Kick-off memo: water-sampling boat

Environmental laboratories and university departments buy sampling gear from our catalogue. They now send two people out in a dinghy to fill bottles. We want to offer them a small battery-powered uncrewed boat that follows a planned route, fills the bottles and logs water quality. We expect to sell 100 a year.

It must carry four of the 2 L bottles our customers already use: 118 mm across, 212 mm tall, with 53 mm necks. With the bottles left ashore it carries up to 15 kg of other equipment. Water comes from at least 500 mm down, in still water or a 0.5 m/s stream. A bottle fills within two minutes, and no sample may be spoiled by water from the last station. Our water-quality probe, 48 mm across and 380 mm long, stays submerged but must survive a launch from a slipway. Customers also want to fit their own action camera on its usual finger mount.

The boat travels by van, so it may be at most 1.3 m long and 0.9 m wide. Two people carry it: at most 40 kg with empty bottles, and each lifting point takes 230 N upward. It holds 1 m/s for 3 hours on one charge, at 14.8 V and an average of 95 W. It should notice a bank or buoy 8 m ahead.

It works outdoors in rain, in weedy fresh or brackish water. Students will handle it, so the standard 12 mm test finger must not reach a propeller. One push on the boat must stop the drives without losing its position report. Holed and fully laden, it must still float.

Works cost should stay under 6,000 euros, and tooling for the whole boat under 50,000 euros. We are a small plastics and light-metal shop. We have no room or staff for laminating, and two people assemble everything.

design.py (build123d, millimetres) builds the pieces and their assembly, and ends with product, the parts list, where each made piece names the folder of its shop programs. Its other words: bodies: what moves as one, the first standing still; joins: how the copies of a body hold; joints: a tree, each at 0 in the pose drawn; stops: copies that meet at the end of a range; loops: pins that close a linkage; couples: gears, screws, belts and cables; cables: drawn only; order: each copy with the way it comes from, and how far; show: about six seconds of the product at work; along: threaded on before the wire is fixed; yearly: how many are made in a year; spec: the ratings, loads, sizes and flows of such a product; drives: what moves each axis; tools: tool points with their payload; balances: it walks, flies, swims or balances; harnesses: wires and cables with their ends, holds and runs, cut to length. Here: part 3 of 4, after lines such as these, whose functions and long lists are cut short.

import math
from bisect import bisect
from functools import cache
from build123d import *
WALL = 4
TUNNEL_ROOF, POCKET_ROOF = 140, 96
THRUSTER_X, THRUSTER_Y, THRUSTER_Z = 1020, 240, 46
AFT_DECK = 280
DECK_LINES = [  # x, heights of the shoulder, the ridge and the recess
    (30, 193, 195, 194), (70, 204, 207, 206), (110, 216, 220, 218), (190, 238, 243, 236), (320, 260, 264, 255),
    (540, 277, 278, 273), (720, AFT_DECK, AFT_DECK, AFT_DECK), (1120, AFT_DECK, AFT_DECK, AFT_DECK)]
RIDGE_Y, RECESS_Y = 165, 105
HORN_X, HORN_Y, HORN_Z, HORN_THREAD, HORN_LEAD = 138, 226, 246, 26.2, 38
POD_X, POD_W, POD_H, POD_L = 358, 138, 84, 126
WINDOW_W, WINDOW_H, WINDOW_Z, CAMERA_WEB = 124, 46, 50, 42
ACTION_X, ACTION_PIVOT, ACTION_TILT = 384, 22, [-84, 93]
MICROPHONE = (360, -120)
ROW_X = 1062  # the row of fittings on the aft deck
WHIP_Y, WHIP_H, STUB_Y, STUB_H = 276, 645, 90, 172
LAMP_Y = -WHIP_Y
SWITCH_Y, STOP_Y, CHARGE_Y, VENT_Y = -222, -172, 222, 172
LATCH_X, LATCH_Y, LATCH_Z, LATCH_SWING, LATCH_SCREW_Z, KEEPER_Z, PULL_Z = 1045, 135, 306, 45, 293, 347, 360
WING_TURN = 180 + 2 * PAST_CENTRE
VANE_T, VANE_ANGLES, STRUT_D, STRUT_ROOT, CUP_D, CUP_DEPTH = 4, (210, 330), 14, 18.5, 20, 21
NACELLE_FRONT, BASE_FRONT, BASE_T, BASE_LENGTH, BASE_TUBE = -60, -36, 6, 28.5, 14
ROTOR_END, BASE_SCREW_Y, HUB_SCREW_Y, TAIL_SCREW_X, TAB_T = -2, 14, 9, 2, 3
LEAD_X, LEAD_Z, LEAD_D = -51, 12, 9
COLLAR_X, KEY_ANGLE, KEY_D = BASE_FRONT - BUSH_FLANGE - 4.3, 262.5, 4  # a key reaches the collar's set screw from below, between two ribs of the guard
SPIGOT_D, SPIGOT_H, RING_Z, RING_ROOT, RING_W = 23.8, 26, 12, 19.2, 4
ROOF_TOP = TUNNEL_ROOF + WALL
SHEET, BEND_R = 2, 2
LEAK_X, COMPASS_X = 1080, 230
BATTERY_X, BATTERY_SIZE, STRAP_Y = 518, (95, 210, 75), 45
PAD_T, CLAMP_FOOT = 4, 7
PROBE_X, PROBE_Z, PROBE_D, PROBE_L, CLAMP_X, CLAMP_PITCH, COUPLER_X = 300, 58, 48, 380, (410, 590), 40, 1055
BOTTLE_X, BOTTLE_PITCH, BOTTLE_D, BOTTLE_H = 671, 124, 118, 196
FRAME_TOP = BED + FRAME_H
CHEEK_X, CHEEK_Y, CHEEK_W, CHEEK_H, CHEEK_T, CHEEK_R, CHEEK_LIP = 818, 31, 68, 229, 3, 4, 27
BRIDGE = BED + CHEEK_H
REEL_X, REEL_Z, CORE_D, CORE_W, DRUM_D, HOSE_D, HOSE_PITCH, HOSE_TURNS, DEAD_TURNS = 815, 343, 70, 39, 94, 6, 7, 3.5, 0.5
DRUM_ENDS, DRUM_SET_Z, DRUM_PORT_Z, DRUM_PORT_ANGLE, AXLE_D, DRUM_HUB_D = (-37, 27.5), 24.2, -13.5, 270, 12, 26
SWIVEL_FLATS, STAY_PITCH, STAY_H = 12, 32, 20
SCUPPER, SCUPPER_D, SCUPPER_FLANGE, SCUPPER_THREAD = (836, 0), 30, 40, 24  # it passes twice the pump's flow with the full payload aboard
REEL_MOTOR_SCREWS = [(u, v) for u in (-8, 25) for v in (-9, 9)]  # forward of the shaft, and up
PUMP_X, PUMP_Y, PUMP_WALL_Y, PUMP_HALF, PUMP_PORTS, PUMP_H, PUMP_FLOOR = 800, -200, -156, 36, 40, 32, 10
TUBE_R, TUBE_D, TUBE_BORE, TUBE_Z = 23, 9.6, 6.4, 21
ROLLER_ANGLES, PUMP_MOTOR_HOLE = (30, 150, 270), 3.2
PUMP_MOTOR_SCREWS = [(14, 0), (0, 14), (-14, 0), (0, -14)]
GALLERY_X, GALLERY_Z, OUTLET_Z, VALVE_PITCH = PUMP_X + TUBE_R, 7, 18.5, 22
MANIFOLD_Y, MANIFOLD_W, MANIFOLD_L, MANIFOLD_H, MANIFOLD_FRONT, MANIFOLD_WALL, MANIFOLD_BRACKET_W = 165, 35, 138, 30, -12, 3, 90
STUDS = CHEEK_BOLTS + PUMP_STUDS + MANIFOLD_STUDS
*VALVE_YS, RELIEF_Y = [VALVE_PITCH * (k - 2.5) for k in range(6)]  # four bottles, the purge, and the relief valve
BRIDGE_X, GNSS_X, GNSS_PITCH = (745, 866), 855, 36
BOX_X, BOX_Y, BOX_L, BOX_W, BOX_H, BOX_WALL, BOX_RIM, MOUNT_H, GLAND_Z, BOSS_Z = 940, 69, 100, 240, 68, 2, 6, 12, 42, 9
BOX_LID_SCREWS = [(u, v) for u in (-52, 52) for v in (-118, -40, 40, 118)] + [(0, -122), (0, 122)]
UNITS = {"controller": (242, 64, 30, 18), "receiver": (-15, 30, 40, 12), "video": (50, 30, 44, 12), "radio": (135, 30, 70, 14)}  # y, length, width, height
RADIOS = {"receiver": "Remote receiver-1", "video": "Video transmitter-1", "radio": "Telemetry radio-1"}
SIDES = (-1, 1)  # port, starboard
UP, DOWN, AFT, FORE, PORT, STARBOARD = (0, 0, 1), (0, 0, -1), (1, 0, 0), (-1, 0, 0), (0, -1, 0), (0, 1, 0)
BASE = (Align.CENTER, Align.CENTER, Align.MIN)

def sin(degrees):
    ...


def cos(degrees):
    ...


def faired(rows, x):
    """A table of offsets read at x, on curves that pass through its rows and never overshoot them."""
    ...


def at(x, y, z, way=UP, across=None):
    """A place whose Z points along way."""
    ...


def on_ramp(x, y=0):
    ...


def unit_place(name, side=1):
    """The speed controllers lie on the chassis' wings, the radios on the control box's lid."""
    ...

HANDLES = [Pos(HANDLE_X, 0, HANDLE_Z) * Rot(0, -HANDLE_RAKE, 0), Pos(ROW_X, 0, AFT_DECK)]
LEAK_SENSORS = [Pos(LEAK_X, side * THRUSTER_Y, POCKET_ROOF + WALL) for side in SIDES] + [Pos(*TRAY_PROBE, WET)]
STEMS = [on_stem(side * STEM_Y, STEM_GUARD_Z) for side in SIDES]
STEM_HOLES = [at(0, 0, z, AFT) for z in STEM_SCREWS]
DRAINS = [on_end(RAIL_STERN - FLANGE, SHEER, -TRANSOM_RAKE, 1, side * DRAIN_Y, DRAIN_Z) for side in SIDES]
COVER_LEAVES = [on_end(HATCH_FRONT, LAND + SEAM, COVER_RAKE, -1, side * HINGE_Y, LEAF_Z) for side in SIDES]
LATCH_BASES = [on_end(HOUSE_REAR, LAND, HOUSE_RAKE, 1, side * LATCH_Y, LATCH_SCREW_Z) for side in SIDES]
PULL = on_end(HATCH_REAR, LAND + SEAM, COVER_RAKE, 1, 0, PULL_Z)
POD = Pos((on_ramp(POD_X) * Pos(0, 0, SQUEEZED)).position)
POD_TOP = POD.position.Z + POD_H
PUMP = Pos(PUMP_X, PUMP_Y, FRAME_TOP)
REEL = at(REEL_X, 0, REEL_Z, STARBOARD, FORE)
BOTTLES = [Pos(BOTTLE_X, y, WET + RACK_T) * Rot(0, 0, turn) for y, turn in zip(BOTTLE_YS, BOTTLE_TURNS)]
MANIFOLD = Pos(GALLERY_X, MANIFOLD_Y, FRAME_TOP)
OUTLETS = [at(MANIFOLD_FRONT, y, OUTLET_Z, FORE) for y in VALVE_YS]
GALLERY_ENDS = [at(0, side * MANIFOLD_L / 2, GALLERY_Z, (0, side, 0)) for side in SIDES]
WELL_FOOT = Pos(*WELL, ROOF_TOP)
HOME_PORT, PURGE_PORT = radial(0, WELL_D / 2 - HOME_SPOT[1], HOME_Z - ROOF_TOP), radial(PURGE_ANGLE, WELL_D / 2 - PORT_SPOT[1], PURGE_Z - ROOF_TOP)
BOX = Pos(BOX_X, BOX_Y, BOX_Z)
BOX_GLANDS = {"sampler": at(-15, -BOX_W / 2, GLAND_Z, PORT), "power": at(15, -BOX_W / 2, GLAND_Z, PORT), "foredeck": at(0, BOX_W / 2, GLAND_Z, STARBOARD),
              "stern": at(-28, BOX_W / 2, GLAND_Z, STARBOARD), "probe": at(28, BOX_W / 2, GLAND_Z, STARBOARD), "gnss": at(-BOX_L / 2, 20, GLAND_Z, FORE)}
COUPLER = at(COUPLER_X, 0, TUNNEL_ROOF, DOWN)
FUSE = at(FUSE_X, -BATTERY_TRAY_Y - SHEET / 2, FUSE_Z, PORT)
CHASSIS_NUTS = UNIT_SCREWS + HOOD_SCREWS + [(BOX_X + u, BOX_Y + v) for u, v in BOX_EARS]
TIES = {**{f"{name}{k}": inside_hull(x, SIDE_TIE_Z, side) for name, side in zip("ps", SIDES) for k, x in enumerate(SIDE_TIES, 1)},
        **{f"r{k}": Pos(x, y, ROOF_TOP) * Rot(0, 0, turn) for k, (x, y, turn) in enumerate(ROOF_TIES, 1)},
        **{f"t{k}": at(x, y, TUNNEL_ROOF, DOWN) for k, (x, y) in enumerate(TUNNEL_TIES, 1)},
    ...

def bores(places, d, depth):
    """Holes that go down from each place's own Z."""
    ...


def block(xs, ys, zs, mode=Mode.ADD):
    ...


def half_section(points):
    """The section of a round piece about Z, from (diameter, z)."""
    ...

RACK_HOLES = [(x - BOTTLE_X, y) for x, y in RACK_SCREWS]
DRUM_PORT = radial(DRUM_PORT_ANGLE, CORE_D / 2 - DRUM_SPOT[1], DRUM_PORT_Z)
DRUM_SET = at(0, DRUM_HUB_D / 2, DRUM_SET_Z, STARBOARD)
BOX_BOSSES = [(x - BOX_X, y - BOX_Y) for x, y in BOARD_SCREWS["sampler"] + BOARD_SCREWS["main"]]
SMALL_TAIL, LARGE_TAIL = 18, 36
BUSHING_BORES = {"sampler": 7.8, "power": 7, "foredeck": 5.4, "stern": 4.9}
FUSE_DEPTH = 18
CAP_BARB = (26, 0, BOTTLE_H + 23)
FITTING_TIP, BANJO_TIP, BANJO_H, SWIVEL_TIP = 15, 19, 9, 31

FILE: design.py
def make_gnss():
    with BuildPart() as puck:
        revolve(half_section([(0, 0), (54, 0), (54, 17, 5), (0, 17)]), Axis.Z)
        bores([at(0, side * GNSS_PITCH / 2, 0, DOWN) for side in SIDES], 4, 8)
    return puck.part


def make_strap():
    length, height = BATTERY_SIZE[0], SHEET + PAD_T + BATTERY_SIZE[2]
    with BuildPart() as strap:
        with BuildSketch(Plane.XZ):
            with Locations((0, height / 2)):
                RectangleRounded(length + 3, height + 3, 1.5)
                Rectangle(length, height, mode=Mode.SUBTRACT)
        extrude(amount=12.5, both=True)
    return strap.part


TIE_H = 5


def make_tie_mount():
    with BuildPart() as mount:
        Box(16, 16, 1.5, align=BASE)
        Box(10, 5, TIE_H, align=BASE)
        block((-2.8, 2.8), (-3, 3), (1.5, 3.5), Mode.SUBTRACT)
    return mount.part


# ---- Wiring ----
# Pack, 14.8 V, a slow 30 A fuse beside its plug, a quick one on the board, main switch, shunt: the bus. The charge socket joins ahead of the switch, behind 7.5 A.
# Bus through the relay, whose coil runs through the stop button: each speed controller (10 A, 16 A peak, 15 A fuse, AWG16), and the sampler (3 A).
# Bus ahead of the relay, 2 A fuse: 5 V for controller, radios, sonars, compass and receiver; 12 V for camera, video, lamp and relay coil.
# 12 V through an electronic fuse of 0.25 A, which the controller switches: the probe.
# Sampler board, pulsed down to 12 V: two bridges for pump and reel with their Hall encoders, and five switches for the valves; a wet probe in the tray stops the pump.
# The home switch in the well tells the sampler board that the strainer is up; the reel winds in to it at each start. There are no brakes or fans.
SONAR_NETS, CAMERA_NETS = ["+5V", "SONAR_P", "GND", "+5V", "SONAR_S", "GND"], ["+12V", "VIDEO", "GND"]
COMPASS_NETS, LEAK_NETS = ["+5V", "SCL", "SDA", "GND"], ["LEAK_S", "GND"]
SOCKETS = {
    "link": ["+5V", "GND", "+12V", "AMPS", "VOLTS", "RUN", "PROBE_ON", "PROBE_FAULT", "PROBE_12V", "PWM_P", "LEAK_P"],
    "quarter": ["+12V", "COIL", "+12V", "GND"],
    "port": ["PWM_P", "GND", "LEAK_P", "GND"],
    "command": ["SAMPLER_TX", "SAMPLER_RX", "GND"],
    "foredeck": SONAR_NETS + COMPASS_NETS + CAMERA_NETS + LEAK_NETS,
    "deck": SONAR_NETS + CAMERA_NETS, "compass": COMPASS_NETS, "leak": LEAK_NETS,
    "gnss": ["+5V", "GNSS_TX", "GNSS_RX", "GND"],
    "stern": ["+5V", "RADIO_TX", "RADIO_RX", "GND", "+5V", "REMOTE", "GND", "+12V", "VIDEO", "GND", "PWM_S", "GND"],
    "probe": ["PROBE_12V", "RS485_A", "GND", "RS485_B"],  # M12, A-coded: supply on 1, 0 V on 3
    "motors": ["PUMP_1", "PUMP_2", "+3V3", "GND", "PUMP_A", "PUMP_B", "REEL_1", "REEL_2", "+3V3", "GND", "REEL_A", "REEL_B"],
    "home": ["VM", "HOME", "GND"], "tray": ["TRAY", "GND"],
    "valves": [net for k in range(1, 6) for net in ("VM", f"VALVE_{k}")]}
COLOURS = {"GND": "black", "+5V": "red", "+3V3": "orange", "+12V": "yellow", "PROBE_12V": "yellow"}
M8_PINS = {"VM": (1, "brown"), "GND": (3, "blue"), "HOME": (4, "black")}  # a three-pole M8 sensor plug, IEC 60947-5-2


def spot(*point):
    """A point or direction of the boat, as it lies in the product's frame."""
    x, y, z = point if len(point) == 3 else point[0]
    return [round(-y, 3), round(x, 3), round(z, 3)]


def plug(copy, by, place, **words):
    return {"on": copy, "by": by, "at": spot(place.position), "out": spot(place.z_axis.direction), "row": spot(place.x_axis.direction), **words}


def header(board, ref, **words):
    return {"board": f"{board} board-1", "ref": ref, **words}


def mounts(*names):
    """The tie mounts whose names begin so."""
    return [f"Tie mount-{k}" for k, name in enumerate(TIES, 1) if name.startswith(names)]


def ties(bundle, *names, **words):
    return {name: {"tie": mounts(name)[0], "at": spot((TIES[name] * Pos(0, 0, TIE_H + bundle / 2 + 0.2)).position), "along": spot(TIES[name].x_axis.direction), **words}
            for name in names}


GLANDS = {**{loom: f"{loom.title()} bushing-1" for loom in BUSHING_BORES}, "probe": "Probe socket-1", "gnss": "Small gland-1"}


def gland(name):
    place = BOX * BOX_GLANDS[name]
    return {"by": GLANDS[name], "at": spot((place * Pos(0, 0, 6)).position), "along": spot(place.z_axis.direction)}


def fork(x, y, z, way):
    return {"at": spot(x, y, z), "along": spot(way)}


BREAKOUT = 24


def breakout(name):
    """Where a loom forks, clear of its bushing."""
    place = BOX * BOX_GLANDS[name]
    return fork(*(place * Pos(0, 0, BREAKOUT + 5.5)).position, place.z_axis.direction)


def run(*steps, **words):
    return {"via": [spot(step) if isinstance(step, tuple) else step for step in steps], **words}


def fan(start, socket, *ends, size="AWG26", amps=0.4):
    """A wire from each pin of a board's socket, in turn, to each end: (name, so many pins) or (name, so many, past so many)."""
    far = [f"{end}.{sum(past) + k + 1}" for end, count, *past in ends for k in range(count)]
    return [[net, f"{start}.{k + 1}", to, f"{size} {COLOURS.get(net, ('white', 'blue', 'green')[k % 3])}", amps] for k, (net, to) in enumerate(zip(SOCKETS[socket], far))]


def pair(nets, size, amps):
    return [[net, f"a.{k + 1}", f"b.{k + 1}", f"{size} {'black' if net == 'GND' else 'red'}", amps] for k, net in enumerate(nets)]


def cable(kind, d, socket=None):
    cores = {"cores": [[net, str(k + 1), str(k + 1), colour, 0.2] for k, (net, colour) in enumerate(zip(SOCKETS[socket], ("red", "white", "blue", "black")))]} if socket else {}
    return [{"kind": kind, "d": d, "from": "a", "to": "b", **cores}]


def hose(name, after, a, b, *way, **holds):
    return {"name": name, "after": after, "ends": {"a": a, "b": b}, "holds": holds, "runs": [run("a", *way, "b")], "cables": cable("silicone hose 6x4", HOSE_D)}


def fitting(copy, place, tip=FITTING_TIP):
    return plug(copy, "fitting", place * Pos(0, 0, tip))


def under_deck(y, tail=SMALL_TAIL):
    return at(ROW_X, y, AFT_DECK - tail, DOWN)


def on_radio(name, way, v):
    """A socket in a radio's fore (-1) or aft (1) wall."""
    _, length, _, height = UNITS[name]
    return unit_place(name) * at(way * length / 2, v, height / 2, (way, 0, 0))


def on_controller(side, u):
    """A socket in a speed controller's outboard wall."""
    return unit_place("controller", side) * at(u, side * UNITS["controller"][2] / 2, 10, (0, side, 0))


def controller_leads(k, side):
    return plug(f"Speed controller-{k}", "lead", unit_place("controller", side) * Pos(22, 0, UNITS["controller"][3]), pitch=5)


def phases(k, name, side, *lengths):
    """With the gland slackened, the leads slide down the strut and the motor draws out of the nacelle."""
    x, hull = THRUSTER_X + LEAD_X, side * THRUSTER_Y
    return {"name": name, "after": f"@motor {k}",
            "ends": {"a": plug(f"Stator-{k}", "lead", at(THRUSTER_X + BASE_FRONT + BASE_T + 3, hull, THRUSTER_Z + LEAD_Z, FORE),
                               pins={str(n + 1): spot(THRUSTER_X + BASE_FRONT + BASE_T + 3, hull + 1.7 * sin(120 * n), THRUSTER_Z + LEAD_Z + 1.7 * cos(120 * n)) for n in range(3)}),
                     "b": plug(f"Speed controller-{k}", "MR30", on_controller(side, -12), fitted_in_place=True, after=f"@thruster {k}")},
            "holds": {"seal": {"by": f"Lead gland-{k}", "at": spot(x, hull, POCKET_ROOF + SPIGOT_H + 8), "along": UP, "after": f"Lead gland-{k}"}},
            "runs": [run("a", lengths[0], (x + 16, hull, THRUSTER_Z + LEAD_Z), (x + 4, hull, THRUSTER_Z + LEAD_Z + 4), (x, hull, THRUSTER_Z + 28), "seal",
                         lengths[1], (x - 2, side * 256, 151), (x - 12, side * 290, 152), (x - 30, side * 296, 166), "b")],
            "wires": [[f"{name[0]}_{net}", f"a.{n + 1}", f"b.{n + 1}", f"AWG16 silicone {colour}", 10] for n, (net, colour) in enumerate(zip("UVW", ("blue", "green", "white")))]}


def aerial(name, unit, v, aerial_copy, y, *way):
    return {"name": name, "after": DECK_WIRED, "ends": {"a": plug(RADIOS[unit], "SMA", on_radio(unit, 1, v), **AT_LID), "b": plug(aerial_copy, "SMA", under_deck(y))},
            "runs": [run("a", *way, "b")], "cables": cable("coax RG316", 2.5)}


PUMP_BARBS = [PUMP * at(side * TUBE_R, PUMP_PORTS, TUBE_Z, STARBOARD) for side in SIDES]
SWIVEL = REEL * at(0, 0, DRUM_ENDS[0], DOWN)
SONARS = [at(HORN_X, side * HORN_Y, HORN_Z, FORE) for side in SIDES]
ACTION = Pos(ACTION_X, 0, POD_TOP + ACTION_PIVOT)
BOOT = ACTION * at(-2, -32, 38, PORT)
THREADED = {"fitted_in_place": True}
HULL_WIRED, DECK_WIRED, BOX_WIRED = "Battery pad-1", "Pod screw-4", "Panel nut-12"  # hull, deck and control box are wired on the bench, and only plugged in the boat
AT_CHASSIS, AT_BOX, AT_SAMPLER, AT_LID = ({"after": step} for step in ("Board screw-5", "Box screw-4", "Home switch-1", "Lid screw-1"))
INLINE = {"Deck loom": ("JST SM 9", (680, 295, 235)), "Compass lead": ("JST SM 4", (705, 325, 185)), "Leak lead": ("JST SM 2", (985, 305, 215))}
TRAY_PAIR = {"by": "JST SM 2", "at": spot(858, -130, 250), **AT_SAMPLER}


def inline(name, way, box_half=False):
    """A plug pair beside the hatch, between the control box's loom and a lead that is built into the boat."""
    by, point = INLINE[name]
    return {"by": by, "at": spot(point), "out": spot(way), "mates": f"{name}.a" if box_half else f"Foredeck.{name}", **AT_BOX}


def under_foredeck(side, x=280):
    """A dab of glue under the deck's ridge."""
    return {"by": "glue", "on": "Deck-1", "at": spot(x, side * (RIDGE_Y + 45), faired(DECK_LINES, x)[1] - WALL - 2.6), "along": spot(1, 0, 0.14)}


def leak_sensor(k):
    return plug(f"Leak sensor-{k}", "lead", LEAK_SENSORS[k - 1] * Pos(0, 0, 12), pitch=2)


HARNESSES = [
    {"name": "Battery", "after": HULL_WIRED,
     "ends": {"a": header("Power", "J1", **AT_CHASSIS), "b": plug("Battery-1", "XT60", at(BATTERY_X - 20, -BATTERY_SIZE[1] / 2, 210, PORT), after="Battery-1"),
              **{end: plug("Pack fuse-1", "ferrule", FUSE * Pos(u, 4, FUSE_DEPTH)) for end, u in (("line", -9), ("load", 9))}},
     "holds": {**ties(9, "p1", "p2", "p3", "p4"), "y": fork(495, -205, 180, PORT)},
     "runs": [run("a", 215, (906, -220, 220), (915, -310, 190), "p4", 118, "p3", 118, "p2", 118, "p1", 175, (490, -300, 168), "y", 100, "b"), run("y", 98, "load"), run("b", 77, (510, -150, 195), "line")],
     "wires": [[net, start, end, f"AWG12 silicone {colour}", 24] for net, start, end, colour in (("GND", "a.1", "b.1", "black"), ("PACK", "a.2", "load.1", "red"), ("CELLS", "line.1", "b.2", "red"))]},
    {"name": "Main switch", "after": DECK_WIRED,  # its plug is the boat's only one of its family, with two contacts a pole
     "ends": {"a": header("Power", "J2", **AT_CHASSIS), "b": plug("Main switch-1", "solder", under_deck(SWITCH_Y, LARGE_TAIL), pitch=9)},
     "runs": [run("a", 155, (975, -195, 222), (1035, -207, 212), "b")],
     "wires": [[net, f"a.{pin}", f"b.{pole}", "AWG14 silicone red", 12] for pole, net in enumerate(("FUSED", "SWITCHED"), 1) for pin in (pole, pole + 2)]},
    {"name": "Port drive supply", **AT_CHASSIS,
     "ends": {"a": header("Power", "J3", keyed="length"), "b": controller_leads(1, -1)},
     "runs": [run("a", 160, (1016, -175, 205), (1014, -218, 198), (985, -240, 206), "b")], "wires": pair(("GND", "DRIVE_P"), "AWG16 silicone", 10)},
    {"name": "Starboard drive supply", **AT_CHASSIS,
     "ends": {"a": header("Power", "J4", keyed="length"), "b": controller_leads(2, 1)},
     "holds": ties(9, "c1", "c2", "c3"),
     "runs": [run("a", 105, (1004, -120, 212), "c1", 98, "c2", 108, "c3", 160, (1002, 215, 185), (985, 240, 200), "b")], "wires": pair(("GND", "DRIVE_S"), "AWG16 silicone", 10)},
    phases(1, "Port motor", -1, 93, 130),
    phases(2, "Starboard motor", 1, 93, 130),
    {"name": "Charging", "after": DECK_WIRED,
     "ends": {"a": header("Power", "J5", **AT_CHASSIS), "b": plug("Charge socket-1", "solder", under_deck(CHARGE_Y), pitch=5)},
     "holds": ties(9, "c1", "c2", "c3", **AT_CHASSIS),
     "runs": [run("a", 205, (960, -165, 222), (1006, -120, 220), "c1", 98, "c2", 108, "c3", 175, (1040, 205, 195), "b")], "wires": pair(("GND", "CHARGE"), "AWG18 silicone", 5)},
    {"name": "Stop and lamp", "after": DECK_WIRED,
     "ends": {"a": header("Power", "J6", **AT_CHASSIS), "stop": plug("Stop button-1", "solder", under_deck(STOP_Y, LARGE_TAIL), pitch=8),
              "lamp": plug("Warning lamp-1", "JST XH 2", under_deck(LAMP_Y))},
     "holds": {"y": fork(1030, -190, 215, AFT)},
     "runs": [run("a", 50, "y"), run("y", 55, "stop"), run("y", 145, (1075, -230, 210), "lamp")], "wires": fan("a", "quarter", ("stop", 2), ("lamp", 2), size="AWG24")},

    {"name": "Port signals", **AT_CHASSIS,
     "ends": {"a": header("Power", "J7"), "esc": plug("Speed controller-1", "JST PH 2", on_controller(-1, 18)), "leak": leak_sensor(1)},
     "runs": [run("a", 225, (1022, -145, 195), (1020, -225, 185), (990, -275, 178), "esc", cover="twisted"), run("a", 255, (1025, -135, 205), (1075, -185, 205), (1080, -240, 170), "leak", cover="twisted")],
     "wires": fan("a", "port", ("esc", 2), ("leak", 2))},
    {"name": "Power link", "after": BOX_WIRED,
     "ends": {"a": header("Power", "J8", **AT_BOX), "b": header("Main", "J1", **THREADED), "c": header("Power", "J9", **AT_BOX), "d": header("Sampler", "J1", **THREADED)},
     "holds": {"g": gland("power"), "y": breakout("power")},
     "runs": [run("a", 68, "y", BREAKOUT, "g", 150, "b"), run("c", 62, "y"), run("g", 65, "d")],
     "wires": fan("a", "link", ("b", 11), size="AWG24", amps=1) + [["VM", "c.1", "d.1", "AWG22 red", 2], ["GND", "c.2", "d.2", "AWG22 black", 2]]},
    {"name": "Sampler link", "after": BOX_WIRED, "ends": {"a": header("Main", "J2"), "b": header("Sampler", "J2")},
     "runs": [run("a", 80, "b")], "wires": fan("a", "command", ("b", 3))},
    {"name": "Foredeck", "after": BOX_WIRED,
     "ends": {"a": header("Main", "J3", **THREADED), **{name: inline(name, way, True) for name, way in zip(INLINE, (AFT, AFT, FORE))}},
     "holds": {"g": gland("foredeck"), "y": breakout("foredeck"), **ties(5, "s3", "s4", **AT_BOX)},
     "runs": [run("a", 60, "g", BREAKOUT, "y"), run("y", 176, (935, 290, 195), "s4", 118, "s3", cover="braid"),
              run("s3", 145, "Deck loom"), run("s3", 68, "Compass lead"), run("y", 110, "Leak lead")],
     "wires": fan("a", "foredeck", ("Deck loom", 6), ("Compass lead", 4), ("Deck loom", 3, 6), ("Leak lead", 2))},
    {"name": "Deck loom", "after": "Port fairing-1",  # sensors and camera are plugged as they go on
     "ends": {"a": inline("Deck loom", FORE), "camera": plug("Camera-1", "JST PH 3", POD * at(CAMERA_WEB, 0, WINDOW_Z, AFT)),
              **{name: plug(f"Obstacle sensor-{k + 1}", "JST PH 3", SONARS[k] * at(0, 0, -12, DOWN)) for k, name in enumerate(("port", "starboard"))}},
     "holds": {**ties(3, "d1", "d2", "d3", "d4", "d5"), "g1": under_foredeck(-1), "g2": under_foredeck(1)},
     "runs": [run("a", 215, "d5", cover="braid"), run("d5", 145, "d3", 168, "d2", 148, "d1", 146, "g1", 180, (195, -224, 215), (176, -226, 236), "port"),
              run("d5", 100, "d4", 146, "g2", 180, (195, 224, 215), (176, 226, 236), "starboard"), run("d3", 195, (465, 15, 265), (440, 0, 292), "camera")],
     "wires": fan("a", "deck", ("port", 3), ("starboard", 3), ("camera", 3))},
    {"name": "Compass lead", "after": HULL_WIRED,
     "ends": {"a": inline("Compass lead", FORE), "b": plug("Compass-1", "JST PH 4", at(COMPASS_X + 15, 0, ROOF_TOP + 7, AFT))},
     "holds": ties(3, "s1", "s2", "r1", "r2", "r3"),
     "runs": [run("a", 72, "s2", 118, "s1", 280, (470, 290, 160), "r1", 98, "r2", 110, "r3", 45, "b", cover="braid")], "wires": fan("a", "compass", ("b", 4))},
    {"name": "Leak lead", "after": HULL_WIRED, "ends": {"a": inline("Leak lead", AFT), "b": leak_sensor(2)},
     "runs": [run("a", 175, (1060, 275, 195), "b")], "wires": fan("a", "leak", ("b", 2))},
    {"name": "Stern", "after": BOX_WIRED,
     "ends": {"a": header("Main", "J5", **THREADED), "controller": plug("Speed controller-2", "JST PH 2", on_controller(1, 18), **AT_BOX),
              **{name: plug(RADIOS[name], by, on_radio(name, -1, v), **AT_LID) for name, by, v in (("radio", "JST PH 4", -22), ("receiver", "JST PH 3", 13), ("video", "JST XH 3", -14))}},
     "holds": {"g": gland("stern"), "y": breakout("stern"), **ties(4, "l1", "l2", **AT_LID)},
     "runs": [run("a", 105, "g", BREAKOUT, "y"), run("y", 150, (905, 245, 245), (903, 215, 266), "l1", 83, "l2"), run("l1", 70, "radio"), run("l2", 110, "receiver"), run("l2", 65, "video"),
              run("y", 130, (925, 270, 200), (952, 282, 182), "controller")],
     "wires": fan("a", "stern", ("radio", 4), ("receiver", 3), ("video", 3), ("controller", 2))},
    aerial("Telemetry aerial", "radio", 22, "Whip antenna-1", WHIP_Y, 190, (1008, 175, 252), (1040, 245, 222)),
    aerial("Remote aerial", "receiver", -13, "Stub antenna-1", -STUB_Y, 145, (1005, -35, 251), (1040, -72, 224)),
    aerial("Video aerial", "video", 14, "Stub antenna-2", STUB_Y, 135, (1005, 62, 251), (1040, 72, 222)),
    {"name": "Probe", "after": BOX_WIRED,
     "ends": {"a": header("Main", "J6", **THREADED), "b": plug("Probe socket-1", "lead", BOX * BOX_GLANDS["probe"] * at(0, 0, -10, DOWN), pitch=2)},
     "runs": [run("a", 135, "b", cover="twisted")], "wires": fan("a", "probe", ("b", 4), amps=0.25)},
    {"name": "Probe tail", "after": HULL_WIRED,
     "ends": {"a": plug("Probe socket-1", "M12 4", BOX * BOX_GLANDS["probe"] * Pos(0, 0, 14), **AT_BOX), "b": plug("Probe coupler-1", "mould", COUPLER * at(0, 0, -18, DOWN))},
     "holds": ties(4.5, "e1"),
     "runs": [run("a", 285, (1000, 275, 210), (1045, 220, 180), "e1", 110, (1055, 25, 185), "b")], "cables": cable("4x0.14 PUR cable, twisted pairs", 4.5, "probe")},
    {"name": "Probe lead", "after": "Pinch screw-2",
     "ends": {"a": plug("Probe coupler-1", "M12 4", COUPLER * at(0, 0, 14, UP, STARBOARD), exit=spot(FORE)), "b": plug("Water probe-1", "M12 4", at(PROBE_X + PROBE_L, 0, PROBE_Z, AFT), exit=UP)},
     "holds": ties(4.5, "t1", "t2"),
     "runs": [run("a", 144, "t1", 118, "t2", 160, "b")], "cables": cable("4x0.14 PUR cable, twisted pairs", 4.5, "probe")},
    {"name": "Position", "after": BOX_WIRED,
     "ends": {"a": header("Main", "J4", **THREADED), "b": plug("GNSS receiver-1", "JST PH 4", at(GNSS_X + 20, 0, BRIDGE + SHEET, DOWN, STARBOARD), **AT_SAMPLER)},
     "holds": {"g": gland("gnss"), **ties(4.5, "k1", **AT_SAMPLER)},
     "runs": [run("a", 60, "g", 140, (846, 70, 255), "k1", 110, (870, 30, 350), "b")], "cables": cable("4x0.14 cable", 4.5, "gnss")},
    {"name": "Sampler", "after": BOX_WIRED,
     "ends": {**{end: header("Sampler", ref, **THREADED) for end, ref in (("a", "J3"), ("c", "J4"), ("d", "J5"), ("e", "J6"))},
              "tray": {**TRAY_PAIR, "out": spot(STARBOARD), "mates": "Tray lead.a"},
              "pump": plug("Pump motor-1", "JST PH 6", PUMP * at(18, 0, -88, AFT), **AT_SAMPLER),
              "reel": plug("Reel motor-1", "JST PH 6", at(REEL_X - 66, CHEEK_Y + CHEEK_T + 12.6, REEL_Z - 12.2, DOWN), **AT_SAMPLER),
              "home": plug("Home switch-1", "M8 3", WELL_FOOT * HOME_PORT * Pos(0, 0, 29), **AT_SAMPLER),
              **{f"v{k}": plug(f"Valve-{k}", "JST PH 2", MANIFOLD * at(9.5, y, MANIFOLD_H + 30, AFT), keyed="numbered sleeves", **AT_SAMPLER) for k, y in enumerate(VALVE_YS, 1)}},
     "holds": {"g": gland("sampler"), "y": fork(905, -88, 216, FORE), **ties(6, "b1", "b2"), **ties(4, "m1", **AT_SAMPLER)},
     "runs": [run("a", 65, "g"), run("c", 85, "g"), run("d", 78, "g"), run("e", 75, "g"), run("g", 49, "y"), run("y", 75, "b1", 77, "b2", 175, (868, 95, 245), (853, 140, 255), "m1", cover="braid"),
              run("y", 170, (850, -150, 212), "pump"), run("y", 80, "tray"), run("b1", 85, (880, 0, 240), "home"), run("b2", 240, (862, 66, 262), (790, 66, 295), "reel", cover="braid"),
              *[run("m1", length, f"v{k}") for k, length in enumerate((85, 70, 62, 70, 85), 1)]],
     "wires": fan("a", "motors", ("pump", 6), ("reel", 6), size="AWG24", amps=1) + fan("c", "valves", *[(f"v{k}", 2) for k in range(1, 6)]) + fan("e", "tray", ("tray", 2))
     + [[net, f"d.{k}", f"home.{M8_PINS[net][0]}", f"AWG26 {M8_PINS[net][1]}", 0.4] for k, net in enumerate(SOCKETS["home"], 1)]},
    {"name": "Tray lead", "after": "Leak sensor-3", "ends": {"a": {**TRAY_PAIR, "out": spot(PORT), "mates": "Sampler.tray"}, "b": leak_sensor(3)},
     "runs": [run("a", 110, "b")], "wires": fan("a", "tray", ("b", 2))},
    {"name": "Action camera lead", "after": "@control box",
     "ends": {"a": plug("Plug boot-1", "mould", BOOT * Pos(0, 0, 46)), "b": plug("Microphone-1", "mould", on_ramp(*MICROPHONE) * at(0, 11, 5, STARBOARD))},
     "holds": {"t": {"by": "tape", "on": "Camera pod-1", "at": spot((POD * Pos(-1.6, -44, 24)).position), "along": spot(STARBOARD)}},
     "runs": [run("a", 220, (395, -120, 375), (360, -105, 305), "t", 110, (356, -32, 281), (355, -46, 268), (350, -75, 267), "b")], "cables": cable("microphone cable", 3)},
    hose("Suction hose", "Manifold screw-2", fitting("Swivel body-1", SWIVEL, SWIVEL_TIP), fitting("Tube connector-1", PUMP_BARBS[0]), 108),
    hose("Delivery hose", "Manifold screw-2", fitting("Tube connector-2", PUMP_BARBS[1]), fitting("Inlet fitting-1", MANIFOLD * GALLERY_ENDS[0]), 230,
         *[(GALLERY_X, side * CHEEK_Y, FRAME_TOP + GALLERY_Z) for side in SIDES]),
    hose("Purge hose", "Home switch-1", fitting("Hose fitting-5", MANIFOLD * OUTLETS[4]), fitting("Hose fitting-6", WELL_FOOT * PURGE_PORT), 205, (760, 150, 262), (752, 80, 244)),
    *[hose(f"Bottle hose {k + 1}", "@bottle 4", fitting(f"Hose fitting-{k + 1}", MANIFOLD * OUTLETS[k]), plug(f"Bottle cap-{k + 1}", "fitting", BOTTLES[k] * at(*CAP_BARB, AFT)), *way, **holds)
      for k, (way, holds) in enumerate((((150, "h1", 225), ties(11, "h1")), ((170, "h1", 110), ties(11, "h1")), ((175,), {}), ((150,), {})))]]


# ---- The product ----
def copies(name, first, last=None):
    """Copies 1 to first of a piece, or first to last."""
    return [f"{name}-{k}" for k in (range(first, last + 1) if last else range(1, first + 1))]


def share(name, count, k):
    """The k-th set of so many copies."""
    return copies(name, count * (k - 1) + 1, count * k)


def thread(male, d, pitch, start, end, x=0, y=0):
    return {"male": male, "d": d, "pitch": pitch, "from": [x, y, start], "to": [x, y, end]}


def unit(name, finish, material, grams, *threads, **words):
    return {"bought": name, "finish": finish, "material": material, "grams": grams, **({"threads": list(threads)} if threads else {}), **words}


def put(names, way=UP, travel=40):
    """way: a direction, a place's own Z, or a list of moves from the place outward."""
    how = {"path": [spot(move) for move in way]} if isinstance(way, list) else {"from": spot(way.z_axis.direction if isinstance(way, Location) else way), "travel": travel}
    return {"put": [names] if isinstance(names, str) else names, **how}


def behind(place):
    return tuple(-place.z_axis.direction)


def group(name, way, travel, *steps):
    return [{"group": name, "steps": list(steps)}, put("@" + name, way, travel)]


ORANGE, BLACK, RUBBER, STEEL, ALLOY, ACETAL = "#f59a0e paint", "black plastic", "black rubber", "stainless steel 316", "aluminium 5052-H32", "acetal (POM)"
MADE = {
    ("ABS", ORANGE): ["Hull", "Deck", "Cover"],
    ("ABS", "grey plastic"): ["Fore bulkhead", "Mid bulkhead", "Bearer", "Centre bearer", "Stem post", "Strake post", "Wet tray"],
    ("ABS V0", "light grey plastic"): ["Power hood"],
    ("foam", RUBBER): ["Cover seal", "Battery pad", "Well gasket", "Scupper gasket", "Pod gasket", "Box gasket"],
    ("PVC", "grey plastic"): ["Intake well", "Scupper", "Manifold"],
    ("rubber EPDM", RUBBER): ["Bow fender", "Stern fender", "Side fender", "Bow cap", "Stern cap", "Stem guard", "Bow strake"],
    (STEEL, "stainless steel"): ["Handle", "Handle foot", "Handle plate", "Nut plate", "Hinge bar", "Propeller shaft", "Roller pin", "Strainer"],
    ("PA12", ORANGE): ["Port fairing", "Starboard fairing", "Camera pod"],
    ("PA12", BLACK): ["Camera foot", "Weed guard", "Tail guard", "Port propeller", "Starboard propeller", "Probe clamp"],
    ("PA12", "light grey paint"): ["Control box"],
    ("acrylic", "#1c1c20 plastic"): ["Camera window"],
    ("acrylic", "clear"): ["Pump lid"],
    ("aluminium 6061-T6", "black anodised aluminium"): ["Motor base", "Duct", "Nacelle", "Strut", "Pump rotor"],
    (ALLOY, "black anodised aluminium"): ["Vane", "Thruster foot"],
    (ACETAL, "white plastic"): ["Sleeve bearing", "Pump housing", "Pump roller", "Roller spacer", "Reel drum", "Rack post", "Bottle post"],
    ("phenolic laminate", "#8a9a5b plastic"): ["Thruster seat"],
    ("HDPE", "white plastic"): ["Rack floor", "Rack top"],
    (ALLOY, "aluminium"): ["Sampler bed", "Bush cheek", "Motor cheek", "Pump bracket", "Manifold bracket", "Reel bridge", "Swivel stay", "Battery tray", "Chassis", "Stern doubler", "Box lid", "Bottle bar"],
    ("FR4", "green plastic"): ["Power board", "Main board", "Sampler board"]}
SCREWS = {
    "Handle screw": ("ISO7380", 5, 20), "Leaf screw": ("ISO7380", 4, 12), "Pod screw": ("ISO7380", 4, 12), "Tray screw": ("ISO7380", 4, 12), "Chassis screw": ("ISO7380", 4, 12),
    "Thruster screw": ("ISO7380", 4, 20), "Clamp foot screw": ("ISO7380", 4, 20), "Pinch screw": ("ISO7380", 4, 16), "Bed screw": ("ISO7380", 4, 16), "Rack screw": ("ISO7380", 4, 16),
    "Unit screw": ("ISO7380", 4, 8), "Box screw": ("ISO7380", 4, 8), "Bridge screw": ("ISO7380", 4, 8), "Rack floor screw": ("ISO10642", 4, 16), "Manifold screw": ("ISO4762", 4, 35),
    "Hood screw": ("ISO7380", 4, 8), "Anode screw": ("ISO7380", 4, 10), "Stay screw": ("ISO4762", 3, 8),
    "Nose screw": ("ISO4762", 3, 35), "Hub screw": ("ISO4762", 3, 8), "Tail screw": ("ISO4762", 3, 8), "Camera screw": ("ISO4762", 3, 8),
    "Pump motor screw": ("ISO4762", 3, 10), "Lid screw": ("ISO4762", 3, 8), "Board screw": ("ISO4762", 3, 6), "Reel motor screw": ("ISO4762", 3, 8)}
LOCKED = ("Handle screw", "Leaf screw", "Thruster screw", "Unit screw", "Box screw", "Hood screw", "Bridge screw", "Stay screw", "Anode screw",
          "Nose screw", "Hub screw", "Tail screw", "Reel motor screw", "Pump motor screw", "Manifold screw")  # by a patch, as liquid thread lock cracks ABS
STANDARD = {
    "Frame nut": "ISO10511 M4", "Unit nut": "ISO10511 M4", "Thumb nut": "ISO4032 M5", "Hub set screw": "ISO4026 M4x5 with thread lock", "Collar set screw": "ISO4026 M3x4 with thread lock", "Drum set screw": "ISO4026 M4x10 with nylon patch", "Rotor pin": "ISO2338 2x10",
    "Chassis nut": "CLINCH M4", "Bridge nut": "CLINCH M4", "Standoff": "STANDOFF M3x10", "Stay standoff": f"STANDOFF M3x{STAY_H}", "Stud": "STUD M4x12", "Unit stud": "STUD M4x12", "Stem screw": "TAPPING 2.9x19"}
HINGE_NAME, LATCH_NAME, SWIVEL_NAME = "friction hinge 2.5 N m with stop", "rotary draw latch with wing, 9 mm draw", "rotary union M6, with clamp nut for 6 x 4 hose"
MOTOR_NAME, BEARING_NAME = "flooded brushless outrunner motor 3218, 14.8 V 240 W, sensorless", "stainless ball bearing 624-2RS, 4 x 13 x 5, with extended inner ring"
PUMP_MOTOR_NAME, REEL_MOTOR_NAME = "planetary gear motor 36 mm 19:1, 12 V 20 W, with Hall encoder", "worm gear motor 290:1, 12 V 5 W, self-locking, with Hall encoder"
LATCH_PARTS = {"Latch base": 28, "Latch flap": 36, "Latch lever": 16, "Latch hook": 17}  # grams
M16, M22 = thread(True, 16, 1.5, 0, -12), thread(True, 22, 1.5, 0, -12)
BOUGHT = {
    **{name: {"bought": f"{standard} M{d}x{length}" + " with nylon patch" * (name in LOCKED), "material": STEEL, "finish": "stainless steel"} for name, (standard, d, length) in SCREWS.items()},
    **{name: {"bought": size, "material": STEEL, "finish": "stainless steel"} for name, size in STANDARD.items()},
    **{name: {"bought": "INSERT M3x4"} for name in ("Camera insert", "Box insert")},
    **{name: {"bought": "INSERT M4x6"} for name in ("Pod insert", "Clamp insert")},
    "Rack insert": {"bought": "INSERT M5x10"},
    "Rack thumb screw": unit("knurled thumb screw DIN 464 M5 x 16", "stainless steel", STEEL, 16, thread(True, 5, 0.8, 0, -16)),
    "Pump screw": unit("knurled thumb screw DIN 464 M3 x 10", "stainless steel", STEEL, 4, thread(True, 3, 0.5, 0, -10)),
    **dict.fromkeys(("Port foam", "Starboard foam"), unit("two-part polyurethane resin, poured; it rises rigid and closed-celled to 35 kg/m3", "#e3d9b0 plastic", "resin", 660)),
    "Spigot O-ring": {"bought": "ORING 19x3"},
    "Roller inner ring": unit(BEARING_NAME, "stainless steel", STEEL, 0.9), "Roller outer ring": unit(BEARING_NAME, "stainless steel", STEEL, 2.2),
    "Stator": unit(MOTOR_NAME, "copper", "copper", 85),
    "Magnet rotor": unit(MOTOR_NAME, "stainless steel", STEEL, 70, *[thread(False, 3, 0.5, 0, -4, side * HUB_SCREW_Y) for side in SIDES]),
    "Shaft collar": unit("set collar 6 x 14 x 8", "stainless steel", STEEL, 7, {"male": False, "d": 3, "pitch": 0.5, "from": [7, 0, 0], "to": [3, 0, 0]}),
    "Lead gland": unit("cable gland M16 x 1.5, IP68, with O-ring and a sealing insert for three wires of 3 mm", BLACK, "PA6", 6, thread(True, 16, 1.5, 0, -6)),
    "Anode": unit("button anode 16 x 6", "zinc", "zinc", 8),
    "Lead grommet": unit("sleeve grommet 8 x 6", RUBBER, "rubber EPDM", 0.2),
    "Scupper valve": unit("floating-ball non-return valve M24 x 1.5, 12 mm seat, with captive seal", "white plastic", "PP", 6, thread(True, SCUPPER_THREAD, 1.5, 0, -15)),
    "Drain plug": unit("screw drain plug with O-ring, in a flanged socket 10 mm", BLACK, "ABS", 3),
    "Whip antenna": unit("glass-fibre whip antenna 900 MHz with deck base", "#d5d8da plastic", "PC", 230, M16),
    "Stub antenna": unit("glass-fibre stub antenna 2.4 and 5.8 GHz with deck base", "white plastic", "PC", 85, M16),
    "Warning lamp": unit("LED warning lamp 12 V 1 W, red, IP67", "#c4161c plastic", "PC", 35, M16),
    "Charge socket": unit("two-pole charge socket 10 A with cap, IP68", BLACK, "PA6", 15, M16),
    "Vent": unit("membrane vent M16", BLACK, "PA6", 6, M16),
    "Stop button": unit("emergency stop button 22 mm, 1 NC, 3 A, IP67", "red plastic", "PA6", 45, M22),
    "Main switch": unit("rotary battery switch 50 A, IP67", BLACK, "PA6", 70, M22),
    "Panel nut": unit("lock nut M16 x 1.5", BLACK, "PA6", 2, thread(False, 16, 1.5, 0, 5)),
    "Switch nut": unit("lock nut M22 x 1.5", BLACK, "PA6", 3, thread(False, 22, 1.5, 0, 5)),
    **{f"{loom.title()} bushing": unit(f"resin-potted line bushing M16, IP68, for single wires in a bundle of up to {d} mm", BLACK, "PA6", 8, thread(True, 16, 1.5, 0, -10)) for loom, d in BUSHING_BORES.items()},
    "Small gland": unit("cable gland M16, IP68, with a sealing insert for 4.5 mm", BLACK, "PA6", 8, thread(True, 16, 1.5, 0, -10)),
    "Probe coupler": unit("M12 bulkhead socket, four poles, moulded on its lead, IP68, with O-ring", "stainless steel", STEEL, 25, M16),
    "Probe socket": unit("M12 panel socket, four poles, with flying leads, IP68, with O-ring", "stainless steel", STEEL, 18, thread(True, 16, 1.5, 0, -10)),
    "Hose grommet": unit("grommet 6.5 for a 10 mm hole in 3 mm sheet", RUBBER, "rubber EPDM", 0.6),
    "Home switch": unit("inductive proximity switch M12, 8 mm range, NPN, 10 to 30 V 0.2 W, IP68, with sealing nut", "stainless steel", STEEL, 22, thread(True, 12, 1, 0, -6)),
    "Obstacle sensor": unit("ultrasonic range finder 10 m with horn, 5 V 0.1 W, IP67", "#cfd0d4 plastic", "PVC", 50),
    "Camera": unit("video camera module 12 V 1 W", BLACK, "ABS", 45),
    "Action camera": unit("action camera with its own battery, in waterproof housing", "#2a2c30 plastic", "PC", 150),
    "Plug boot": unit("microphone adapter in weather boot", "white plastic", "PVC", 20),
    "Microphone": unit("waterproof microphone", BLACK, "PC", 15),
    **dict.fromkeys(("Pod tape", "Deck tape", "Tether tape"), unit("waterproof cloth tape 25 mm", "white fabric", "fabric", 0.5)),
    "Thumb screw": unit("action camera thumb screw M5", BLACK, STEEL, 9, thread(True, 5, 0.8, 0, -21)),
    "Hinge base": unit(HINGE_NAME, ORANGE, STEEL, 40), "Hinge leaf": unit(HINGE_NAME, "black paint", STEEL, 45),
    **{name: unit(LATCH_NAME, "stainless steel", STEEL, grams) for name, grams in LATCH_PARTS.items()},
    "Latch keeper": unit("latch keeper", "stainless steel", STEEL, 22),
    "Cover pull": unit("finger pull 60 mm", "stainless steel", STEEL, 55),
    "Battery": unit("lithium polymer pack 14.8 V 20 Ah, in a case with a handle, with protection board and thermistor", "#27476e plastic", "ABS", 2500),
    "Pack fuse": unit("covered fuse block with screw terminals and a slow MAXI blade fuse 30 A", BLACK, "PA6", 35),
    "Battery strap": unit("hook-and-loop strap 25 mm", "black fabric", "fabric", 12),
    "Speed controller": unit("reversible brushless speed controller 30 A, potted", "#2b5fa8 paint", "aluminium 6061-T6", 85),
    "Telemetry radio": unit("telemetry radio 900 MHz, 5 V 4 W", "aluminium", "aluminium 6061-T6", 70),
    "Remote receiver": unit("remote control receiver 2.4 GHz, 5 V 0.5 W", BLACK, "ABS", 20),
    "Video transmitter": unit("video transmitter 5.8 GHz, 12 V 4 W", "#a33 paint", "aluminium 6061-T6", 40),
    "GNSS receiver": unit("GNSS receiver with patch antenna, 5 V 0.4 W", BLACK, "ABS", 55, *[thread(False, 4, 0.7, 0, 8, 0, side * GNSS_PITCH / 2) for side in SIDES]),
    "Compass": unit("magnetic compass module 5 V 0.1 W, potted", BLACK, "ABS", 15),
    "Leak sensor": unit("two-electrode leak probe", "blue plastic", "ABS", 8),
    "Water probe": unit("multi-parameter water quality probe 12 V 1 W, RS-485, with M12 socket", BLACK, "PVC", 950),
    "Rubber mount": unit("rubber bobbin mount 12 x 12, M4 male and female", RUBBER, STEEL, 6, thread(True, 4, 0.7, 0, -6), thread(False, 4, 0.7, MOUNT_H, MOUNT_H - 5)),
    "Tie mount": unit("bonded cable tie mount 16 x 16", "white plastic", "ABS", 1),
    "Bottle": unit("sample bottle 2 L, 53 mm neck", "#eef0ea plastic", "HDPE", 125, thread(True, 53, 4, BOTTLE_H + 16, BOTTLE_H + 3)),
    "Bottle cap": unit("vented filling cap 53 mm with 4 mm barb", "blue plastic", "PP", 14, thread(False, 53, 4, BOTTLE_H + 4, BOTTLE_H + 16)),
    "Valve": unit("cartridge solenoid valve M12, 2/2 normally shut, 12 V 3 W", BLACK, STEEL, 60, thread(True, 12, 1, 0, -7)),
    "Relief valve": unit("cartridge relief valve M12, opens at 0.5 bar", "stainless steel", STEEL, 25, thread(True, 12, 1, 0, -7)),
    **{name: unit(f"blanking plug M{d} x 1 with captive seal", "stainless steel", STEEL, 3, thread(True, d, 1, 0, -5)) for name, d in (("Gallery plug", 8), ("Relief plug", 6))},
    **{name: unit(f"fitting M{d} x 1 with captive seal, and clamp nut for 6 x 4 hose", "stainless steel", STEEL, 7, thread(True, d, 1, 0, -5)) for name, d in (("Inlet fitting", 8), ("Hose fitting", 6))},
    "Banjo": unit("banjo ring 6 mm with captive seals, and clamp nut for 6 x 4 hose", "stainless steel", STEEL, 6),
    "Banjo bolt": unit("hollow banjo bolt M6", "stainless steel", STEEL, 4, thread(True, 6, 1, 1 - BANJO_H, -BANJO_H - 6)),
    "Tube connector": unit("reducer from 6.4 mm barb to clamp nut for 6 x 4 hose", "white plastic", "PP", 2),
    "Shaft seal": unit("radial shaft seal 6 x 12 x 4", RUBBER, "rubber NBR", 1),
    "Pump tube": unit("silicone pump tube 6.4 x 1.6", "#e8dcc0 rubber", "silicone", 7, tube=TUBE_D),
    "Intake hose": unit("polyether PU hose 6 x 4, wound on the reel", "#e8dcc0 rubber", "TPU", 17),
    "Swivel stem": unit(SWIVEL_NAME, "stainless steel", STEEL, 5, thread(True, 6, 1, 0, -6)), "Swivel body": unit(SWIVEL_NAME, "stainless steel", STEEL, 10),
    "Clip bearing": unit("clip bearing 12 mm for 3 mm sheet", "#d9c97a plastic", ACETAL, 1),
    "Pump motor": unit(PUMP_MOTOR_NAME, "zinc steel", "steel DC01", 340, *[thread(False, 3, 0.5, 0, -6, u, v) for u, v in PUMP_MOTOR_SCREWS]),
    "Pump motor shaft": unit(PUMP_MOTOR_NAME, "stainless steel", STEEL, 6),
    "Reel motor": unit(REEL_MOTOR_NAME, "zinc steel", "zinc", 165, *[thread(False, 3, 0.5, 0, -6, u, v) for u, v in REEL_MOTOR_SCREWS]),
    "Reel motor shaft": unit(REEL_MOTOR_NAME, "stainless steel", STEEL, 5)}
PIECES = {**{name: {"folder": name.lower().replace(" ", "_"), "material": material, "finish": finish} for (material, finish), names in MADE.items() for name in names}, **BOUGHT}
PROPELLERS = ["Port propeller-1", "Starboard propeller-1"]
RAMP = on_ramp(POD_X)


def joined(how, base, *others):
    return [[other, base, how] for other in others]


JOINS = [
    *joined("glue", "Hull-1", "Deck-1", "Intake well-1", "Scupper-1", "Centre bearer-1", "Port foam-1", "Starboard foam-1", "Compass-1", "Bow fender-1", "Stern fender-1", "Bow strake-1", *mounts("p", "s", "r", "t"),
            *(c for name in ("Thruster seat", "Fore bulkhead", "Mid bulkhead", "Bearer", "Stem post", "Strake post", "Leak sensor", "Drain plug", "Side fender", "Bow cap", "Stern cap", "Stem guard") for c in copies(name, 2))),
    *[[insert, bearer, "press"] for insert, bearer in zip(copies("Rack insert", 4), [*copies("Bearer", 2), "Centre bearer-1", "Bottle post-1"])],
    *joined("glue", "Deck-1", "Port fairing-1", "Starboard fairing-1", "Cover seal-1", "Pod gasket-1", "Deck tape-1", "Tether tape-1", "Hinge bar-1", *copies("Nut plate", 2), *copies("Handle foot", 4), *mounts("d")),
    *joined("glue", "Cover-1", "Hinge bar-2", *copies("Nut plate", 3, 5)),  # both hinge bars with elastic sealant
    *joined("glue", "Camera pod-1", "Camera window-1", "Camera foot-1", "Pod tape-1"),  # the window with elastic sealant
    *joined("press", "Camera pod-1", *copies("Pod insert", 4), *copies("Camera insert", 2)),  # all inserts are knurled and set hot
    ["Obstacle sensor-1", "Port fairing-1", "glue"], ["Obstacle sensor-2", "Starboard fairing-1", "glue"],  # bedded in sealant
    ["Plug boot-1", "Action camera-1", "glue"], ["Microphone-1", "Deck-1", "glue"],  # the boot is plugged in and taped, the microphone taped down
    ["Battery pad-1", "Battery tray-1", "glue"], *joined("tie", "Battery-1", *copies("Battery strap", 2)), *joined("tie", "Battery tray-1", *copies("Battery strap", 2)),  # hook and loop
    *joined("press", "Chassis-1", *copies("Chassis nut", len(CHASSIS_NUTS)), *copies("Standoff", 5)), *joined("glue", "Chassis-1", *mounts("c")),
    *[[mount, base, "glue"] for name, base in (("l", "Box lid-1"), ("e", "Bearer-2"), ("b", "Control box-1"), ("m", "Manifold-1"), ("k", "Motor cheek-1"), ("h", "Reel bridge-1")) for mount in mounts(name)],
    *joined("press", "Box lid-1", *copies("Unit stud", 6)), *joined("press", "Battery tray-1", *copies("Unit stud", 7, 8)),
    *joined("press", "Control box-1", *copies("Box insert", len(BOX_BOSSES + BOX_LID_SCREWS))),
    *joined("press", "Sampler bed-1", *copies("Stud", len(STUDS))), ["Clip bearing-1", "Bush cheek-1", "snap"], *joined("press", "Bush cheek-1", *copies("Stay standoff", 2)),
    *[[nut, base, "press"] for k, base in enumerate(("Bush cheek-1", "Motor cheek-1", "Manifold bracket-1"), 1) for nut in share("Bridge nut", 2, k)],
    ["Hose grommet-1", "Bush cheek-1", "snap"], ["Hose grommet-2", "Motor cheek-1", "snap"],
    ["Shaft seal-1", "Pump housing-1", "press"], *joined("press", "Pump rotor-1", *copies("Roller pin", 3)), *joined("press", "Pump tube-1", *copies("Tube connector", 2)),
    *[[ring, f"Pump roller-{k}", "press"] for k in (1, 2, 3) for ring in share("Roller outer ring", 2, k)],  # inner rings and spacer are captive on their pin, between the rotor's discs
    ["Intake hose-1", "Banjo-1", "press"],  # squeezed by its clamp nut
    ["Well gasket-1", "Intake well-1", "glue"], ["Scupper gasket-1", "Scupper-1", "glue"], ["Leak sensor-3", "Wet tray-1", "glue"],
    *joined("rests", "Rack floor-1", *copies("Bottle", 4)),  # the bottle bar keeps them in their pockets
    *[join for k in (1, 2) for join in (
        [f"Stator-{k}", f"Motor base-{k}", "glue"], [f"Propeller shaft-{k}", f"Magnet rotor-{k}", "glue"], [f"Rotor pin-{k}", f"Propeller shaft-{k}", "press"],
        *joined("press", f"Motor base-{k}", f"Lead grommet-{k}", *share("Sleeve bearing", 2, k)),
        *joined("weld", f"Nacelle-{k}", f"Strut-{k}", *share("Vane", 2, k)), *joined("weld", f"Duct-{k}", f"Thruster foot-{k}", *share("Vane", 2, k)), [f"Strut-{k}", f"Thruster foot-{k}", "weld"],
        [f"Clamp insert-{k}", f"Probe clamp-{k}", "press"], [f"Probe clamp-{k}", "Water probe-1", "clamp"])]]


def poured(*names):
    return {"put": list(names), "in_place": "poured"}


def thruster_steps(k):
    first, second = (Vector(0, cos(angle), sin(angle)) for angle in VANE_ANGLES)
    return [*group(f"thruster {k}", DOWN, 130,
                   put(f"Vane-{2 * k - 1}"), put(f"Duct-{k}", -first, 10), put(f"Nacelle-{k}", -first, 10), put(f"Vane-{2 * k}", second), put(f"Thruster foot-{k}"), put(f"Strut-{k}"),
                   put(f"Spigot O-ring-{k}"), put(f"Anode-{k}", DOWN), put(f"Anode screw-{k}", DOWN),
                   *group(f"motor {k}", AFT, 110,
                          put(f"Motor base-{k}"), put([f"Sleeve bearing-{2 * k - 1}", f"Lead grommet-{k}"], FORE), put(f"Sleeve bearing-{2 * k}", AFT), put(f"Stator-{k}", AFT),
                          *group(f"rotor {k}", AFT, 60, put(f"Magnet rotor-{k}"), put(f"Propeller shaft-{k}", AFT, 60), put(f"Rotor pin-{k}")),
                          put(f"Shaft collar-{k}", FORE), put(f"Collar set screw-{k}", (0, cos(KEY_ANGLE), sin(KEY_ANGLE)))),
                   put(f"Weed guard-{k}", FORE, 70), put(share("Nose screw", 2, k), FORE, 70), put(f"Lead gland-{k}"),
                   put(PROPELLERS[k - 1], AFT, 90), put(share("Hub screw", 2, k), AFT, 60),
                   put(f"Tail guard-{k}", AFT, 60), put(f"Tail screw-{2 * k - 1}", PORT), put(f"Tail screw-{2 * k}", STARBOARD)),
            put(share("Thruster screw", 4, k), DOWN, 120)]


def roller_steps(k):
    way = (cos(ROLLER_ANGLES[k - 1]), sin(ROLLER_ANGLES[k - 1]), 0)
    lower, upper = [put([f"Roller inner ring-{n}", f"Roller outer ring-{n}"], end) for n, end in ((2 * k - 1, DOWN), (2 * k, UP))]
    return [*group(f"roller {k}", way, 40, put(f"Pump roller-{k}"), lower, put(f"Roller spacer-{k}"), upper), put(f"Roller pin-{k}")]


ORDER = [
    put("Hull-1"),
    put([c for name in ("Thruster seat", "Fore bulkhead", "Mid bulkhead", "Bearer", "Leak sensor") for c in copies(name, 2)] + ["Centre bearer-1", "Intake well-1", "Scupper-1", "Compass-1"], UP, 200),
    put(copies("Stem post", 2), [(10, 0, 0), (0, 0, 180)]), put(copies("Strake post", 2)), put(copies("Rack insert", 3)), poured("Port foam-1", "Starboard foam-1"),
    put(copies("Drain plug", 2), DRAINS[0]), put(["Probe coupler-1", "Scupper valve-1", *mounts("t")], DOWN), put("Panel nut-13"),
    put(mounts("p"), STARBOARD), put(mounts("s"), PORT), put(mounts("r", "e")),
    *group("battery tray", UP, 40, put("Battery tray-1"), put(copies("Unit stud", 7, 8), STARBOARD), put("Pack fuse-1", PORT), put(copies("Unit nut", 7, 8), PORT)),
    put(copies("Tray screw", 4)), put("Battery pad-1"),
    *group("deck", UP, 200,
           put("Deck-1"), put(["Hinge bar-1", *mounts("d")], behind(RAMP)), put(copies("Nut plate", 2), behind(LATCH_BASES[0])),
           put("Handle plate-1", behind(HANDLES[0])), put("Stern doubler-1", DOWN),
           *[step for k, place in enumerate(HANDLES, 1) for step in (put(share("Handle foot", 2, k), place), put(f"Handle-{k}", place), put(share("Handle screw", 2, k), behind(place)))],
           put(["Port fairing-1", "Starboard fairing-1", "Cover seal-1"]), put(copies("Obstacle sensor", 2), FORE),
           put(["Whip antenna-1", *copies("Stub antenna", 2), "Warning lamp-1", "Charge socket-1", "Vent-1", "Stop button-1", "Main switch-1"]),
           put(copies("Panel nut", 6) + copies("Switch nut", 2), DOWN), put(["Pod gasket-1", "Microphone-1"], RAMP),
           *group("camera pod", RAMP, 60,
                  put("Camera pod-1"), put(copies("Pod insert", 4), behind(RAMP)), put(copies("Camera insert", 2), FORE, 60), put("Camera-1", FORE, 60),
                  put(copies("Camera screw", 2), FORE, 60), put("Camera window-1", FORE), put("Camera foot-1")),
           put(copies("Pod screw", 4), behind(RAMP))),
    put(["Bow fender-1", "Bow strake-1", *copies("Stem guard", 2)], FORE), put("Stern fender-1", AFT), put("Side fender-1", PORT), put("Side fender-2", STARBOARD),
    put(copies("Stem screw", 10), STEMS[0] * STEM_HOLES[0]),
    *[put(f"{end} cap-{k}", (way, side, 0)) for end, way in (("Bow", -1), ("Stern", 1)) for k, side in enumerate(SIDES, 1)],
    put("Action camera-1"), put("Thumb nut-1", STARBOARD), put(["Thumb screw-1", "Plug boot-1"], PORT),
    *group("chassis", [(0, 0, 40), (-45, 0, 0), (0, 0, 200)], 0,
           put("Chassis-1"), put(copies("Chassis nut", len(CHASSIS_NUTS)) + copies("Standoff", 5), DOWN), put(copies("Rubber mount", 4) + mounts("c"))),
    put(copies("Chassis screw", 4), UP, 220), put(copies("Speed controller", 2), UP, 220), put(copies("Unit screw", 4), UP, 220),
    put("Power board-1", [(0, 0, 30), (-22, 0, 0), (0, 0, 190)]), put(copies("Board screw", 5), UP, 220),
    *thruster_steps(1), *thruster_steps(2),
    *group("control box", [(0, 0, 10), (-5, 0, 0), (0, 0, 210)], 0,
           put("Control box-1"), put(copies("Box insert", len(BOX_BOSSES + BOX_LID_SCREWS)), UP, 80), put(mounts("b"), FORE), put(["Sampler board-1", "Main board-1"], UP, 80), put(copies("Board screw", 6, 15), UP, 80),
           *[step for k, (name, place) in enumerate(BOX_GLANDS.items()) for step in (put(GLANDS[name], place), put(f"Panel nut-{7 + k}", behind(place), 15))]),
    put("Pod tape-1", FORE, 10), put(["Deck tape-1", "Tether tape-1"], RAMP),
    put(copies("Box screw", 4), UP, 220), put("Power hood-1", [(0, 0, 75), (-32, 0, 0), (0, 0, 130)]), put(copies("Hood screw", 2), UP, 220),
    *[step for k in (1, 2) for step in group(f"probe clamp {k}", DOWN, 150, put(f"Probe clamp-{k}"), put(f"Clamp insert-{k}", STARBOARD))],
    put(copies("Clamp foot screw", 4), DOWN, 160), put("Water probe-1", FORE, 680), put(copies("Pinch screw", 2), PORT),
    put(["Well gasket-1", "Scupper gasket-1"], UP, 220), put("Wet tray-1", UP, 220), put("Leak sensor-3", UP, 220),
    *group("sampler", UP, 260,
           put("Sampler bed-1"), put(copies("Stud", len(STUDS)), DOWN),
           *group("reel", UP, 40,
                  put("Motor cheek-1"), put(copies("Bridge nut", 3, 4), DOWN, 10), put(["Hose grommet-2", *mounts("k")], STARBOARD),
                  put(["Reel motor-1", "Reel motor shaft-1"], STARBOARD), put(copies("Reel motor screw", 4), PORT), put("Reel drum-1", PORT), put("Drum set screw-1", REEL * DRUM_SET),
                  put("Banjo-1", REEL * DRUM_PORT), put("Banjo bolt-1", REEL * DRUM_PORT), {"put": ["Intake hose-1"], "in_place": "wound"},
                  *group("bush cheek", PORT, 40,
                         put("Bush cheek-1"), put(copies("Bridge nut", 2), DOWN, 10), put([*copies("Stay standoff", 2), "Clip bearing-1", "Hose grommet-1"], STARBOARD)),
                  put(["Swivel stem-1", "Swivel body-1"], PORT), put("Swivel stay-1", PORT), put(copies("Stay screw", 2), PORT)),
           *group("pump", UP, 40,
                  put("Pump bracket-1"), put(["Pump motor-1", "Pump motor shaft-1"], DOWN), put("Pump housing-1"), put("Shaft seal-1"), put(copies("Pump motor screw", 4)),
                  *group("pump rotor", UP, 40, put("Pump rotor-1"), *roller_steps(1), *roller_steps(2), *roller_steps(3)),
                  put("Hub set screw-1", STARBOARD, 50), {"put": ["Pump tube-1"], "in_place": "threaded"}, put(copies("Tube connector", 2), STARBOARD),
                  put("Pump lid-1"), put(copies("Pump screw", 4))),
           *group("manifold bracket", UP, 40, put("Manifold bracket-1"), put(copies("Bridge nut", 5, 6), DOWN, 10)),
           put(copies("Frame nut", len(STUDS)), UP, 12),
           *group("manifold", UP, 40,
                  put("Manifold-1"), put([*copies("Valve", 5), "Relief valve-1"]), put(copies("Hose fitting", 5), FORE), put("Inlet fitting-1", PORT),
                  put(["Gallery plug-1", "Relief plug-1"], STARBOARD), put(mounts("m"), AFT)),
           put(copies("Manifold screw", 2), UP, 90),
           *group("bridge", UP, 40, put("Reel bridge-1"), put("GNSS receiver-1"), put(copies("Bridge screw", 5, 6) + mounts("h"), DOWN)), put(copies("Bridge screw", 4))),
    put(copies("Bed screw", 4), UP, 220), put("Hose fitting-6", [10 * PURGE_PORT.z_axis.direction, (-60, 0, 0), (0, 0, 200)]), put("Home switch-1", [(105, 0, 0), (0, 0, 200)]),
    *group("intake", DOWN, 300, put("Strainer-1"), put("Hose fitting-7")),
    put("Box gasket-1", UP, 120),
    *group("box lid", [(0, 0, 10), (-5, 0, 0), (0, 0, 120)], 0, put("Box lid-1"), put(copies("Unit stud", 6), DOWN), put([*RADIOS.values(), *mounts("l")]), put(copies("Unit nut", 6))),
    put(copies("Lid screw", len(BOX_LID_SCREWS)), UP, 120),
    put("Battery-1", [(0, 0, 30), (135, 0, 0), (0, 0, 200)]), {"put": copies("Battery strap", 2), "in_place": "tied"},
    *group("rack", UP, 220, put("Rack floor-1"), put(copies("Rack post", 4)), put(copies("Rack floor screw", 4), DOWN),
           *group("rack top", UP, 40, put("Rack top-1"), put("Bottle post-1"), put("Rack insert-4"), put("Rack screw-5", DOWN)), put(copies("Rack screw", 4))),
    *[put(f"Rack thumb screw-{k}", [(0, 0, 20), (-u, math.copysign(BOTTLE_PITCH / 2, y) - y, 0), (0, 0, 250)]) for k, (u, y) in enumerate(RACK_HOLES, 1)],  # through a bottle's pocket
    *[step for k in range(1, 5) for step in group(f"bottle {k}", UP, 220, put(f"Bottle-{k}"), put(f"Bottle cap-{k}"))],
    put("Bottle bar-1", UP, 220), put("Rack thumb screw-4", UP, 220),

    *group("cover", UP, 120,
           put("Cover-1"), put("Hinge bar-2", behind(COVER_LEAVES[0])), put(copies("Nut plate", 3, 5), behind(PULL)),
           *[put([f"Hinge base-{k}", f"Hinge leaf-{k}"], COVER_LEAVES[0]) for k in (1, 2)], put(copies("Leaf screw", 9, 12), COVER_LEAVES[0]),
           put([*copies("Latch keeper", 2), "Cover pull-1"], PULL), put(copies("Leaf screw", 13, 18), PULL)),
    put(copies("Leaf screw", 4), RAMP), *[put([f"{part}-{k}" for part in LATCH_PARTS], [(0, 0, 6), (40, 0, 0)]) for k in (1, 2)], put(copies("Leaf screw", 5, 8), LATCH_BASES[0])]


def hinge(name, point, axis, on="boat", **words):
    return {"name": name, "type": "hinge", "on": on, "moves": name, "at": spot(point), "axis": spot(axis), **words}


DRIVES, LATCHES, WINGS, HOOKS = ((f"port {name}", f"starboard {name}") for name in ("propeller", "latch", "latch wing", "latch hook"))
LATCH_PINS = [Vector(LATCH_X, side * LATCH_Y, LATCH_Z) for side in SIDES]
SLACKED, FOLDED = dict.fromkeys(WINGS, WING_TURN), dict.fromkeys(LATCHES, LATCH_SWING)
